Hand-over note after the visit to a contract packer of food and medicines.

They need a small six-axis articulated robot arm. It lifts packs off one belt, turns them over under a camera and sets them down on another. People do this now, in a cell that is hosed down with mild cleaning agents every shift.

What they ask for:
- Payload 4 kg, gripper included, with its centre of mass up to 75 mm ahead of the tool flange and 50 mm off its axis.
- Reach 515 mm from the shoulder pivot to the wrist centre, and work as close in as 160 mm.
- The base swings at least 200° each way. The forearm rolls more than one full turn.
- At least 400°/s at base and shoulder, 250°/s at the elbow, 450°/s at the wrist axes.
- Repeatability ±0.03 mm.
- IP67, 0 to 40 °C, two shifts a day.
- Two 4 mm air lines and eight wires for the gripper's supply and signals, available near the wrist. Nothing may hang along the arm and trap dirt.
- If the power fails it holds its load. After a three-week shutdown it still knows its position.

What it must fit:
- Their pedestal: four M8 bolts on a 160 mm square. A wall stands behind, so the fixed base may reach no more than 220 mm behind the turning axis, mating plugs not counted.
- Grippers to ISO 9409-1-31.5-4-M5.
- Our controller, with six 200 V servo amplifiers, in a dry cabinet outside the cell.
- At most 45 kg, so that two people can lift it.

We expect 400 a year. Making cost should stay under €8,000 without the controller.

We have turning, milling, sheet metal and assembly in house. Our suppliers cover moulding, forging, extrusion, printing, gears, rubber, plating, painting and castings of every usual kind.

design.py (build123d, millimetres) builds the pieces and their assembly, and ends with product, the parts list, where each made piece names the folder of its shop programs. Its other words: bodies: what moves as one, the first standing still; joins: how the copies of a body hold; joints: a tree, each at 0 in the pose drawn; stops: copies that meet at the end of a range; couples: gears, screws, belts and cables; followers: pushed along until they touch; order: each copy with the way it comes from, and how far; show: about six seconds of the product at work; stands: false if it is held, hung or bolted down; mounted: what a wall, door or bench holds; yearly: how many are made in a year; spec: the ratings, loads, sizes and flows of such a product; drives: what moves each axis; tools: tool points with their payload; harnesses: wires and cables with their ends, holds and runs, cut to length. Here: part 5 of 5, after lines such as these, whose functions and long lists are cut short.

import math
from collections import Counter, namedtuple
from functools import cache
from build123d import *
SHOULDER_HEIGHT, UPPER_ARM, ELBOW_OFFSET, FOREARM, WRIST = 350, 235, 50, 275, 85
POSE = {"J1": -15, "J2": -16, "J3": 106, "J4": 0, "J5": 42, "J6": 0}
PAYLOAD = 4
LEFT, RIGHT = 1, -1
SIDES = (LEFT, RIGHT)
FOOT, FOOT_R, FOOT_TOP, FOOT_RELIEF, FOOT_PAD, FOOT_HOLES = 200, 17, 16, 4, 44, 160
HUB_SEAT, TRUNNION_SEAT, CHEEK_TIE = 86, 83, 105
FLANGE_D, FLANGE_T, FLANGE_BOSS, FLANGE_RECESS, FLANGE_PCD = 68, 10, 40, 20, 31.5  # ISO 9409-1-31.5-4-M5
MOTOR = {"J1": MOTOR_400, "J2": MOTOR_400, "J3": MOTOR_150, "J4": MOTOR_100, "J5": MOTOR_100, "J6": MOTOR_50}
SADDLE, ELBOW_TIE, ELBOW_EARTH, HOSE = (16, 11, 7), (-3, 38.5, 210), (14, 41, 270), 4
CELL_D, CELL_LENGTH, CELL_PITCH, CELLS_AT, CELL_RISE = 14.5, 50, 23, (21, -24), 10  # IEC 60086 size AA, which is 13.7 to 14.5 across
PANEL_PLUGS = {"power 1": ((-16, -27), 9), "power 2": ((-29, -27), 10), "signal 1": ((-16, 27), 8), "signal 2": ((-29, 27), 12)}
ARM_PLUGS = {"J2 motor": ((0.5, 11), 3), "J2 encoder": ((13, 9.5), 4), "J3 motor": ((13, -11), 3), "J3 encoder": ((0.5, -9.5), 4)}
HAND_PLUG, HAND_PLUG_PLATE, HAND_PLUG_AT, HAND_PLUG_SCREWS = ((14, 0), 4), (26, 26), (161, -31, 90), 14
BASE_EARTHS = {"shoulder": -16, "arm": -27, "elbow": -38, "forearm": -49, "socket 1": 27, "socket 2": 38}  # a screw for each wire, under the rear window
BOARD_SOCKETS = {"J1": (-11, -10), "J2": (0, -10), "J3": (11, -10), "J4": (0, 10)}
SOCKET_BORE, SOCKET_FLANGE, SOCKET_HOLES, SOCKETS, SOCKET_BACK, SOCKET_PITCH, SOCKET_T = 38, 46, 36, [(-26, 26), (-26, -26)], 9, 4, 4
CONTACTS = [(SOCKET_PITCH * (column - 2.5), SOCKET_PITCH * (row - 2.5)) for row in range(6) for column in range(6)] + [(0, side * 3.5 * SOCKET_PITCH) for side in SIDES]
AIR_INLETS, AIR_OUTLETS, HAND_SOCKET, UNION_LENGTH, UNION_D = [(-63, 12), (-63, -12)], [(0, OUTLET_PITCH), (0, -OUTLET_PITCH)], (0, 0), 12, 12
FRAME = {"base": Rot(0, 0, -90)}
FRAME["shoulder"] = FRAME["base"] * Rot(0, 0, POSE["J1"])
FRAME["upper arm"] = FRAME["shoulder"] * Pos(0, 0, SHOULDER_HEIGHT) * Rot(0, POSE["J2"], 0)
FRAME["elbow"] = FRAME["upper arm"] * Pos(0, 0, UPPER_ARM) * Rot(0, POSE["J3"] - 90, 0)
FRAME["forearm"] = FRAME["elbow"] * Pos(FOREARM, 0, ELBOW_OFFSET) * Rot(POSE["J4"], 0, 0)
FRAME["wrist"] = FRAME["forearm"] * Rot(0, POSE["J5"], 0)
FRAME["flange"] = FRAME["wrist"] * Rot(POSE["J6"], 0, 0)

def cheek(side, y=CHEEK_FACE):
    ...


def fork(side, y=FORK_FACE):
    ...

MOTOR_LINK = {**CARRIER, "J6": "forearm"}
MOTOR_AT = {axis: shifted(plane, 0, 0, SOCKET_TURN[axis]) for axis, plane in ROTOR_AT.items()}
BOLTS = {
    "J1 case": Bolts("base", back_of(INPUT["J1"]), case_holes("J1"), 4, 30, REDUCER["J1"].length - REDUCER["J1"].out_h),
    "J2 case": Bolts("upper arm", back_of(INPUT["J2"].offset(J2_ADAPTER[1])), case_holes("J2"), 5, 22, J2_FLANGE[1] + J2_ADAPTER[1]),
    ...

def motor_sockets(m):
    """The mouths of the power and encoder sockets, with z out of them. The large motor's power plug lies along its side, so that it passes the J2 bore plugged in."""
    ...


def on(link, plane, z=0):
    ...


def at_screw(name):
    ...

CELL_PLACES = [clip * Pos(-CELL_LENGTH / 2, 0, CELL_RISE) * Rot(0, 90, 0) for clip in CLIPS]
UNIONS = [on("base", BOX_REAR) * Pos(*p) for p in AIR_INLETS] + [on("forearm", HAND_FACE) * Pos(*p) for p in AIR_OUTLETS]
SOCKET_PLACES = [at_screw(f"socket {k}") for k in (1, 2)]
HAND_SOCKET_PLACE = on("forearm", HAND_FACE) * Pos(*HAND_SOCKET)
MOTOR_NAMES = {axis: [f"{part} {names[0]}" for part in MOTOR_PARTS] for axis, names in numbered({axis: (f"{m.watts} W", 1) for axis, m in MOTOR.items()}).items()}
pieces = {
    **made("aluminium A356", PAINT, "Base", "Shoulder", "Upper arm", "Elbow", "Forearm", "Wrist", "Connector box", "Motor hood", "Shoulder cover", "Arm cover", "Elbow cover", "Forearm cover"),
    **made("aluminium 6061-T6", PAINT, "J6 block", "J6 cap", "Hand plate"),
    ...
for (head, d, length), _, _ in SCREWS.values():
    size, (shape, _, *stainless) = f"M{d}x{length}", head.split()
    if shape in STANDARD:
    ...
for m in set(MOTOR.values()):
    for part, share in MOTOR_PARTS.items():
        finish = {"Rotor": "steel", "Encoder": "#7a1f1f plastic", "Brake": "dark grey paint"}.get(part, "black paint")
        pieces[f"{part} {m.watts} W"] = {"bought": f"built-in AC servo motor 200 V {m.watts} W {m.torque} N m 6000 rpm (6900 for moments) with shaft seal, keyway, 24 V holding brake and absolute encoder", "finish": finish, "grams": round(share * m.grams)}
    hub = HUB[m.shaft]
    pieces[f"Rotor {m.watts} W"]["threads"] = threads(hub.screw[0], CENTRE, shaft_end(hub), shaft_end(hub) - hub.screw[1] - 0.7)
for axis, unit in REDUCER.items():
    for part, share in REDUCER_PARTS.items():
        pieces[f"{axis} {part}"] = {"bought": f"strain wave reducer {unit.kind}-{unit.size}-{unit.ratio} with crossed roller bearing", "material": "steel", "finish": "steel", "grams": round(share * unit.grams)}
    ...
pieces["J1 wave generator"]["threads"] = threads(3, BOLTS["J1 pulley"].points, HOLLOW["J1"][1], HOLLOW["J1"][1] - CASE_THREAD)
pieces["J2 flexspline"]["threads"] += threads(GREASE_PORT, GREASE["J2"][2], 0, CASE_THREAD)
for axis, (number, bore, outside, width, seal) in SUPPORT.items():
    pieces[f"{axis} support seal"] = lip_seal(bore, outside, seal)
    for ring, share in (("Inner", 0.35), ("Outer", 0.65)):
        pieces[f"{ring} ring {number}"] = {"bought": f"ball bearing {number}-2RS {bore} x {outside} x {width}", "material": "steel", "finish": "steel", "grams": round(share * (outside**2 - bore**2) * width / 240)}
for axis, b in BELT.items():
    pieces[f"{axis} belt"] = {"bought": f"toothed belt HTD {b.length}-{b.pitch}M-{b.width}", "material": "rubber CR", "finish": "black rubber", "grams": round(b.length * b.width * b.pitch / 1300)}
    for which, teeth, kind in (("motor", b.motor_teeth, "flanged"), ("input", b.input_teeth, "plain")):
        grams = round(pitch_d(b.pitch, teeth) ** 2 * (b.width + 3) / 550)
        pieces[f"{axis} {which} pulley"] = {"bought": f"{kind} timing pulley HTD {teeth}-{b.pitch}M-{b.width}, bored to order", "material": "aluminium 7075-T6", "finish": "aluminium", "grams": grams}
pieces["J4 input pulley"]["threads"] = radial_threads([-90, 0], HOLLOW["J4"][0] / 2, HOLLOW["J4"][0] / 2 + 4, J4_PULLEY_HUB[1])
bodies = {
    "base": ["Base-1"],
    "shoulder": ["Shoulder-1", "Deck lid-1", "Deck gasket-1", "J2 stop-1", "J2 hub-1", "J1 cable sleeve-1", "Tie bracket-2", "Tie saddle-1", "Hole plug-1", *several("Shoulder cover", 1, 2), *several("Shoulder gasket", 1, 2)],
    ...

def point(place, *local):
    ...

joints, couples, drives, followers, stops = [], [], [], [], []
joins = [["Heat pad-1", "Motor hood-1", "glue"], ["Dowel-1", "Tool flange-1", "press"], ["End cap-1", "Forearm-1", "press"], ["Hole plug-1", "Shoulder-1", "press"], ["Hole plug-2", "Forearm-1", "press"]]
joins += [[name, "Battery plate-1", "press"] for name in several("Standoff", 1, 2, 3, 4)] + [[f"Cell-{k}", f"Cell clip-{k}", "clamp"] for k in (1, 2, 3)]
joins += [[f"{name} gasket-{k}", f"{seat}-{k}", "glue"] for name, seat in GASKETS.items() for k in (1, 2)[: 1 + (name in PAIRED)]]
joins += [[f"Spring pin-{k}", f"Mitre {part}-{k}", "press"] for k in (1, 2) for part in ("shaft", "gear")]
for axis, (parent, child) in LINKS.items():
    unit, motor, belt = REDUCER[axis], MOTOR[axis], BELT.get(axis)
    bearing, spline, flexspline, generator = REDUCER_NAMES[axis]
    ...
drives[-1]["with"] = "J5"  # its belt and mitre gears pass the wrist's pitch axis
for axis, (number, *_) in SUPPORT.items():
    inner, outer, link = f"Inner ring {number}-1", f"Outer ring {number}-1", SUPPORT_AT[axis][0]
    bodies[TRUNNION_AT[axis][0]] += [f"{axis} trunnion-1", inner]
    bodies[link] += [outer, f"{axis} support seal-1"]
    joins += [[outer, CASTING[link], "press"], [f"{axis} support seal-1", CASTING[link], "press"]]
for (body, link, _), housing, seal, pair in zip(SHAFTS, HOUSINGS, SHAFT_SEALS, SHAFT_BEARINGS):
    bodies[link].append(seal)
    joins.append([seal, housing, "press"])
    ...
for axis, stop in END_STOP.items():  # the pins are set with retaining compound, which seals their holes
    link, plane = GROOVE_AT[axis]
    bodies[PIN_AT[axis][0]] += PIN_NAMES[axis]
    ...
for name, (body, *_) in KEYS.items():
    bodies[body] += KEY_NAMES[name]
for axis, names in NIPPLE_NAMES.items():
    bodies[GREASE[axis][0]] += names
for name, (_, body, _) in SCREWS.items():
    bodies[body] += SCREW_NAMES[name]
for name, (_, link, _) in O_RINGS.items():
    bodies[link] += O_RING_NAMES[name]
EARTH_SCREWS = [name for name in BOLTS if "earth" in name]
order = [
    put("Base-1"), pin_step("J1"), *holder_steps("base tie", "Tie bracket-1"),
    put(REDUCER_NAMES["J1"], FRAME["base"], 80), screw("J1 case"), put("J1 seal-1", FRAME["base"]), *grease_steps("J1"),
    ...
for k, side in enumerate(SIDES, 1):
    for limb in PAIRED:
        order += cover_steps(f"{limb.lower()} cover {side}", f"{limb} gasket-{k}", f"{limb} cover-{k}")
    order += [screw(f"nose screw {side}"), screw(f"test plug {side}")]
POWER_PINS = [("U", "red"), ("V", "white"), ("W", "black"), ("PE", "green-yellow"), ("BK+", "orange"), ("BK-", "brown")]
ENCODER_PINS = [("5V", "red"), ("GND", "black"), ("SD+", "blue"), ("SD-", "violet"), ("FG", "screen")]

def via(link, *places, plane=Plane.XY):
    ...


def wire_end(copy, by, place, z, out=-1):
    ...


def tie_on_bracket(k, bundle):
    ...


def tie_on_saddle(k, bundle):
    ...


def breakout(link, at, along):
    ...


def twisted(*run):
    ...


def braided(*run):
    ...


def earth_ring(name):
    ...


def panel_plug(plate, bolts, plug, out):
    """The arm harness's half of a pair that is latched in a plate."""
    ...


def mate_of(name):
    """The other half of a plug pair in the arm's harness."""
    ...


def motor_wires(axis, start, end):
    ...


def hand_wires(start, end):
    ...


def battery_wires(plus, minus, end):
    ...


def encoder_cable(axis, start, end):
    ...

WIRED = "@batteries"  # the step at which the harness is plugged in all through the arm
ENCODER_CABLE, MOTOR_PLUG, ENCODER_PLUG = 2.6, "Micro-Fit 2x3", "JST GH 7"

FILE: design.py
EARTHED = [name for name in BASE_EARTHS if f"{name} earth" in BOLTS]
ends = {
    "backup": {"board": "Battery board-1", "ref": "J4"},
    **{name: earth_ring(name) for name in EARTH_SCREWS if "socket" not in name},
    "hand": panel_plug("Hand plug plate-1", "hand plug", HAND_PLUG, -1),
    **{name: panel_plug("Battery plate-1", "battery plate", plug, -1) for name, plug in PANEL_PLUGS.items()},
}
box_ends = {**{name: earth_ring(name) for name in EARTH_SCREWS if "socket" in name}, **{name: mate_of(name) for name in PANEL_PLUGS}}
for name, place in zip(("power", "signal"), SOCKET_PLACES):
    box_ends[name] = {**wire_end(f"{name.title()} socket-1", "solder", place, -SOCKET_BACK), "pins": {str(n): point(place, *p, -SOCKET_BACK) for n, p in enumerate(CONTACTS, 1)}}
wires = [["PE", f"earth of {name}.1", f"{name} earth.1", "AWG20 PTFE flex 600 V green-yellow"] for name in EARTHED] + hand_wires(("signal 2", 16), ("hand", 1))
box_wires = [["PE", f"power.{36 + k}", f"earth of socket {k}.1", "AWG18 PTFE 600 V green-yellow"] for k in (1, 2)] + hand_wires(("signal", 31), ("signal 2", 16))
cables, box_cables = [{"kind": "PU hose 4x2.5", "d": HOSE, "from": f"air {k}", "to": f"air {k + 2}"} for k in (1, 2)], []
for k, (axis, m) in enumerate(MOTOR.items()):
    place = on(MOTOR_LINK[axis], MOTOR_AT[axis])
    for name, copy, by, mouth in zip(("motor", "encoder"), MOTOR_NAMES[axis][::2], (MOTOR_PLUG, ENCODER_PLUG), motor_sockets(m)):  # both latch; the motor's is rated 600 V
        ends[f"{axis} {name}"] = {**wire_end(copy, by, place * mouth.location, 0, 1), "keyed": "axis number on a marker sleeve"}
    power, signal = (f"power {k // 3 + 1}", k % 3 * len(POWER_PINS) + 1), (f"signal {k // 3 + 1}", k % 3 * len(ENCODER_PINS) + 1)
    box_wires += motor_wires(axis, ("power", k * len(POWER_PINS) + 1), power)
    box_cables.append(encoder_cable(axis, ("signal", k * len(ENCODER_PINS) + 1), signal))
    wires += motor_wires(axis, power, (f"{axis} motor", 1)) + battery_wires(f"backup.{k + 1}", f"backup.{k + 7}", f"{axis} encoder")
    cables.append(encoder_cable(axis, signal, (f"{axis} encoder", 1)))

# The J2 and J3 motors lie deep in the upper arm: their leads are fitted at the bench, and latch into the plug plate under the left arm cover.
harnesses = []
for name, length, route in (("J2 motor", 130, (-22, 34, 70)), ("J2 encoder", 115, (-14, 42, 66)), ("J3 motor", 105, (-40, 12, 84)), ("J3 encoder", 100, (-30, 26, 76))):
    axis = name[:2]
    at_motor, ends[name] = ends[name], {**panel_plug("Arm plug plate-1", "arm plugs", ARM_PLUGS[name], 1), "keyed": ends[name]["keyed"]}
    unit = {**at_motor, "after": "J2 wave generator-1"} if axis == "J2" else {**at_motor, "by": "lead", "pitch": 1.2}
    cores = {"wires": motor_wires(axis, ("unit", 1), ("plug", 1))} if "motor" in name else {"wires": battery_wires("unit.6", "unit.7", "plug"), "cables": [encoder_cable(axis, ("unit", 1), ("plug", 1))]}
    harnesses.append({
        "name": f"{name} lead",
        "after": "@J2 drive" if axis == "J2" else "@J3 motor",
        "ends": {"unit": unit, "plug": {**mate_of(name), "after": WIRED}},
        "runs": [["unit", length, *via("upper arm", route), "plug"]],
        **cores,
    })
late_holds = {"arm": tie_on_bracket(3, 14), "fork": tie_on_saddle(2, 11), "elbow": tie_on_bracket(4, 11), "forearm": tie_on_saddle(3, 10), "return": tie_on_saddle(4, 9)}

harnesses += [{
    "name": "Hand lead",
    "after": "@hand plate",
    "ends": {"unit": {**wire_end("Hand socket-1", "lead", HAND_SOCKET_PLACE, -UNION_LENGTH), "pitch": 0.8}, "plug": {**mate_of("hand"), "after": WIRED}},
    "runs": [["unit", 115, *via("forearm", (-168, 10, -25), (-166, 34, 2), (-163, 54, 0)), "plug"]],
    "wires": hand_wires(("unit", 1), ("plug", 1)),
}, {
    "name": "Box",
    "after": "Air union-2",
    "ends": {name: end if end["by"] == "solder" else {**end, "after": "@connector box"} for name, end in box_ends.items()},
    "holds": {"power loop": breakout("base", (-146, -24, 104), (0.3, -0.4, -1)), "signal loop": breakout("base", (-146, 40, 109), (0.3, 0, -1))},
    "runs": [
        ["power", 150, *via("base", (-144, 26, 98), (-144, 16, 130), (-142, -16, 134)), "power loop"], ["power loop", 42, "power 1"], ["power loop", 52, "power 2"],
        ["signal", 165, *via("base", (-152, -42, 98), (-156, -22, 132), (-156, 22, 134)), "signal loop"], ["signal loop", 45, "signal 1"], ["signal loop", 57, "signal 2"],
        *(["power loop", 90 + y, *via("base", (-136, -10, 70), (-135, y - 8, 58), (-120, y + 4, 58)), f"earth of {name}"] for name, y in BASE_EARTHS.items() if name not in EARTHED),
    ],
    "wires": box_wires,
    "cables": box_cables,
}, {
    "name": "Arm",
    "after": "J2 stop-1",  # it is drawn through J1 and tied in the drum while the deck is still open
    "ends": {**{name: {**end, "after": WIRED} for name, end in ends.items()}, **{f"air {k}": wire_end(f"Air union-{k}", "fitting", place, -UNION_LENGTH) for k, place in enumerate(UNIONS, 1)}},
    "holds": {"base": tie_on_bracket(1, 15), "drum": tie_on_bracket(2, 17), "cheek": tie_on_saddle(1, 13), **{name: {**hold, "after": WIRED} for name, hold in late_holds.items()}},
    "runs": [
        *([name, 125, *via("base", (-78, 1.2 * y, 96 + x), (-80, 1.4 * y, 56), (-102, 0.7 * y, 51)), "base"] for name, ((x, y), *_) in PANEL_PLUGS.items()),
        *([f"earth of {name}", 30 - BASE_EARTHS[name], "base"] for name in EARTHED),
        *([f"air {k}", 200, *via("base", (-146, side * 40, 30), (-142, side * 58, 56), (-132, side * 40, 72), (-124, side * 16, 54)), "base"] for k, side in enumerate(SIDES, 1)),
        ["backup", 150, *via("base", (-136, 56, 110), (-125, 54, 70)), "base"],
        ["base", 125, "J1 motor"], ["base", 125, "J1 encoder"],
        ["base", 480, *via("base", (-45, 12, 50), (-15, 45, 45), (28, 42, 45), (40, 8, 52), (12, -4, 78), (0, 0, 120), (0, 0, 198), (0, 15, 223)), "drum"],
        ["drum", 90, *via("shoulder", (0, 82, 227), (0, 94, 234), (0, 97, 250)), "cheek"],
        ["drum", 115, *via("shoulder", (118, 4, 4), (100, 18, 8), (94, 34, 4), plane=cheek(LEFT, TRUNNION_SEAT)), "shoulder earth"],
        ["cheek", 275, *via("shoulder", (0, 102, 310), (0, 98, 338), (0, 78, 357)), *via("upper arm", (-3, 53, 24), (-3, 40, 45), (-3, 24, 85), (-10, 22, 118), (-22, 32, 138)), "arm"],
        ["arm", 80, "J2 motor"], ["arm", 90, "J2 encoder"], ["arm", 70, "J3 motor"], ["arm", 90, "J3 encoder"], ["arm", 65, "arm earth"],
        ["arm", 65, *via("upper arm", (96, 0, 0), (83, 0, 13), plane=fork(LEFT)), "fork"],
        ["fork", 135, *via("upper arm", (22, 0, 13), (0, 0, -12), plane=fork(LEFT)), "elbow"],
        ["elbow", 55, "J4 motor"], ["elbow", 75, "J4 encoder"], ["elbow", 60, "elbow earth"],
        # Over J4 the bundle lies greased in a braid; a wide loop in the elbow shares the twist with the stretch in the sleeve.
        braided("elbow", 388, *via("elbow", (-40, 27, 56), (-54, 3, 58), (-42, -23, 56), (-14, -19, 52), (18, 0, 50), (80, 0, 50)), *via("forearm", (-172, -6, 6), (-158, -18, 30)), "forearm"),
        ["forearm", 43, "J6 motor"], ["forearm", 29, "J6 encoder"],
        ["forearm", 72, *via("forearm", (-84, 0, 35)), "return"],
        ["return", 45, "J5 motor"], ["return", 38, "J5 encoder"],
        ["return", 105, *via("forearm", (-155, 30, 20), (-165, 48, 22)), "forearm earth"],
        ["return", 105, *via("forearm", (-160, 24, 28)), "hand"],
        *(["return", length, *via("forearm", (-135, 14 + side * 3, 32), (-168, 14 + side * 3, 20), (-176, side * 14, -22)), f"air {k}"] for k, side, length in ((3, RIGHT, 150), (4, LEFT, 140))),
    ],
    "wires": wires,
    "cables": cables,
}]
for k, place in enumerate(CELL_PLACES, 1):
    harnesses.append({
        "name": f"Cell {k}",
        "after": WIRED,
        "ends": {"cell": wire_end(f"Cell-{k}", "lead", place, CELL_LENGTH, 1), "board": {"board": "Battery board-1", "ref": f"J{k}", "keyed": "polarised; the three sockets are alike, and any cell may take any"}},
        "runs": [twisted("cell", 76 + 14 * k, point(place, -14, 4, CELL_LENGTH + 6), point(at_screw("board"), *BOARD_SOCKETS[f"J{k}"], 22), "board")],
        "wires": [[f"CELL{k}", "cell.1", "board.1", "AWG26 red", 0.001], ["0V", "cell.2", "board.2", "AWG26 black", 0.001]],
    })

product = {
    "name": "Six-axis arm, 4 kg, sealed version",
    "yearly": 400,
    "pieces": pieces,
    "bodies": bodies,
    "joins": joins,
    "joints": joints,
    "couples": couples,
    "followers": followers,
    "stops": stops,
    "drives": drives,
    "tools": [{"on": "Tool flange-1", "at": point(FRAME["flange"], WRIST, 0, 0), "payload_kg": PAYLOAD}],
    "harnesses": harnesses,
    "order": order,
    "show": [
        {"move": {"J1": -45, "J2": 58, "J3": -8, "J4": 0, "J5": -2, "J6": 0}, "seconds": 1.2},
        {"move": {"J1": -45, "J2": 30, "J3": -12, "J4": 0, "J5": 30, "J6": 0}, "seconds": 0.7},
        {"move": {"J1": 20, "J2": 5, "J3": -35, "J4": 110, "J5": -95, "J6": 180}, "seconds": 1.4},
        {"move": {"J1": 95, "J2": 35, "J3": -10, "J4": 0, "J5": 23, "J6": -90}, "seconds": 1.3},
        {"move": {"J1": 95, "J2": 62, "J3": -5, "J4": 0, "J5": -9, "J6": -90}, "seconds": 0.7},
        {"move": dict.fromkeys(POSE, 0), "seconds": 1.2},
    ],
    "stands": False,
    "mounted": ["Base-1"],
    "spec": {"grams": 39000, "ip": 67, "mates": [["Tool flange-1", f"PCD {FLANGE_PCD}"], ["Base-1", f"holes {FOOT_HOLES}"]]},
}
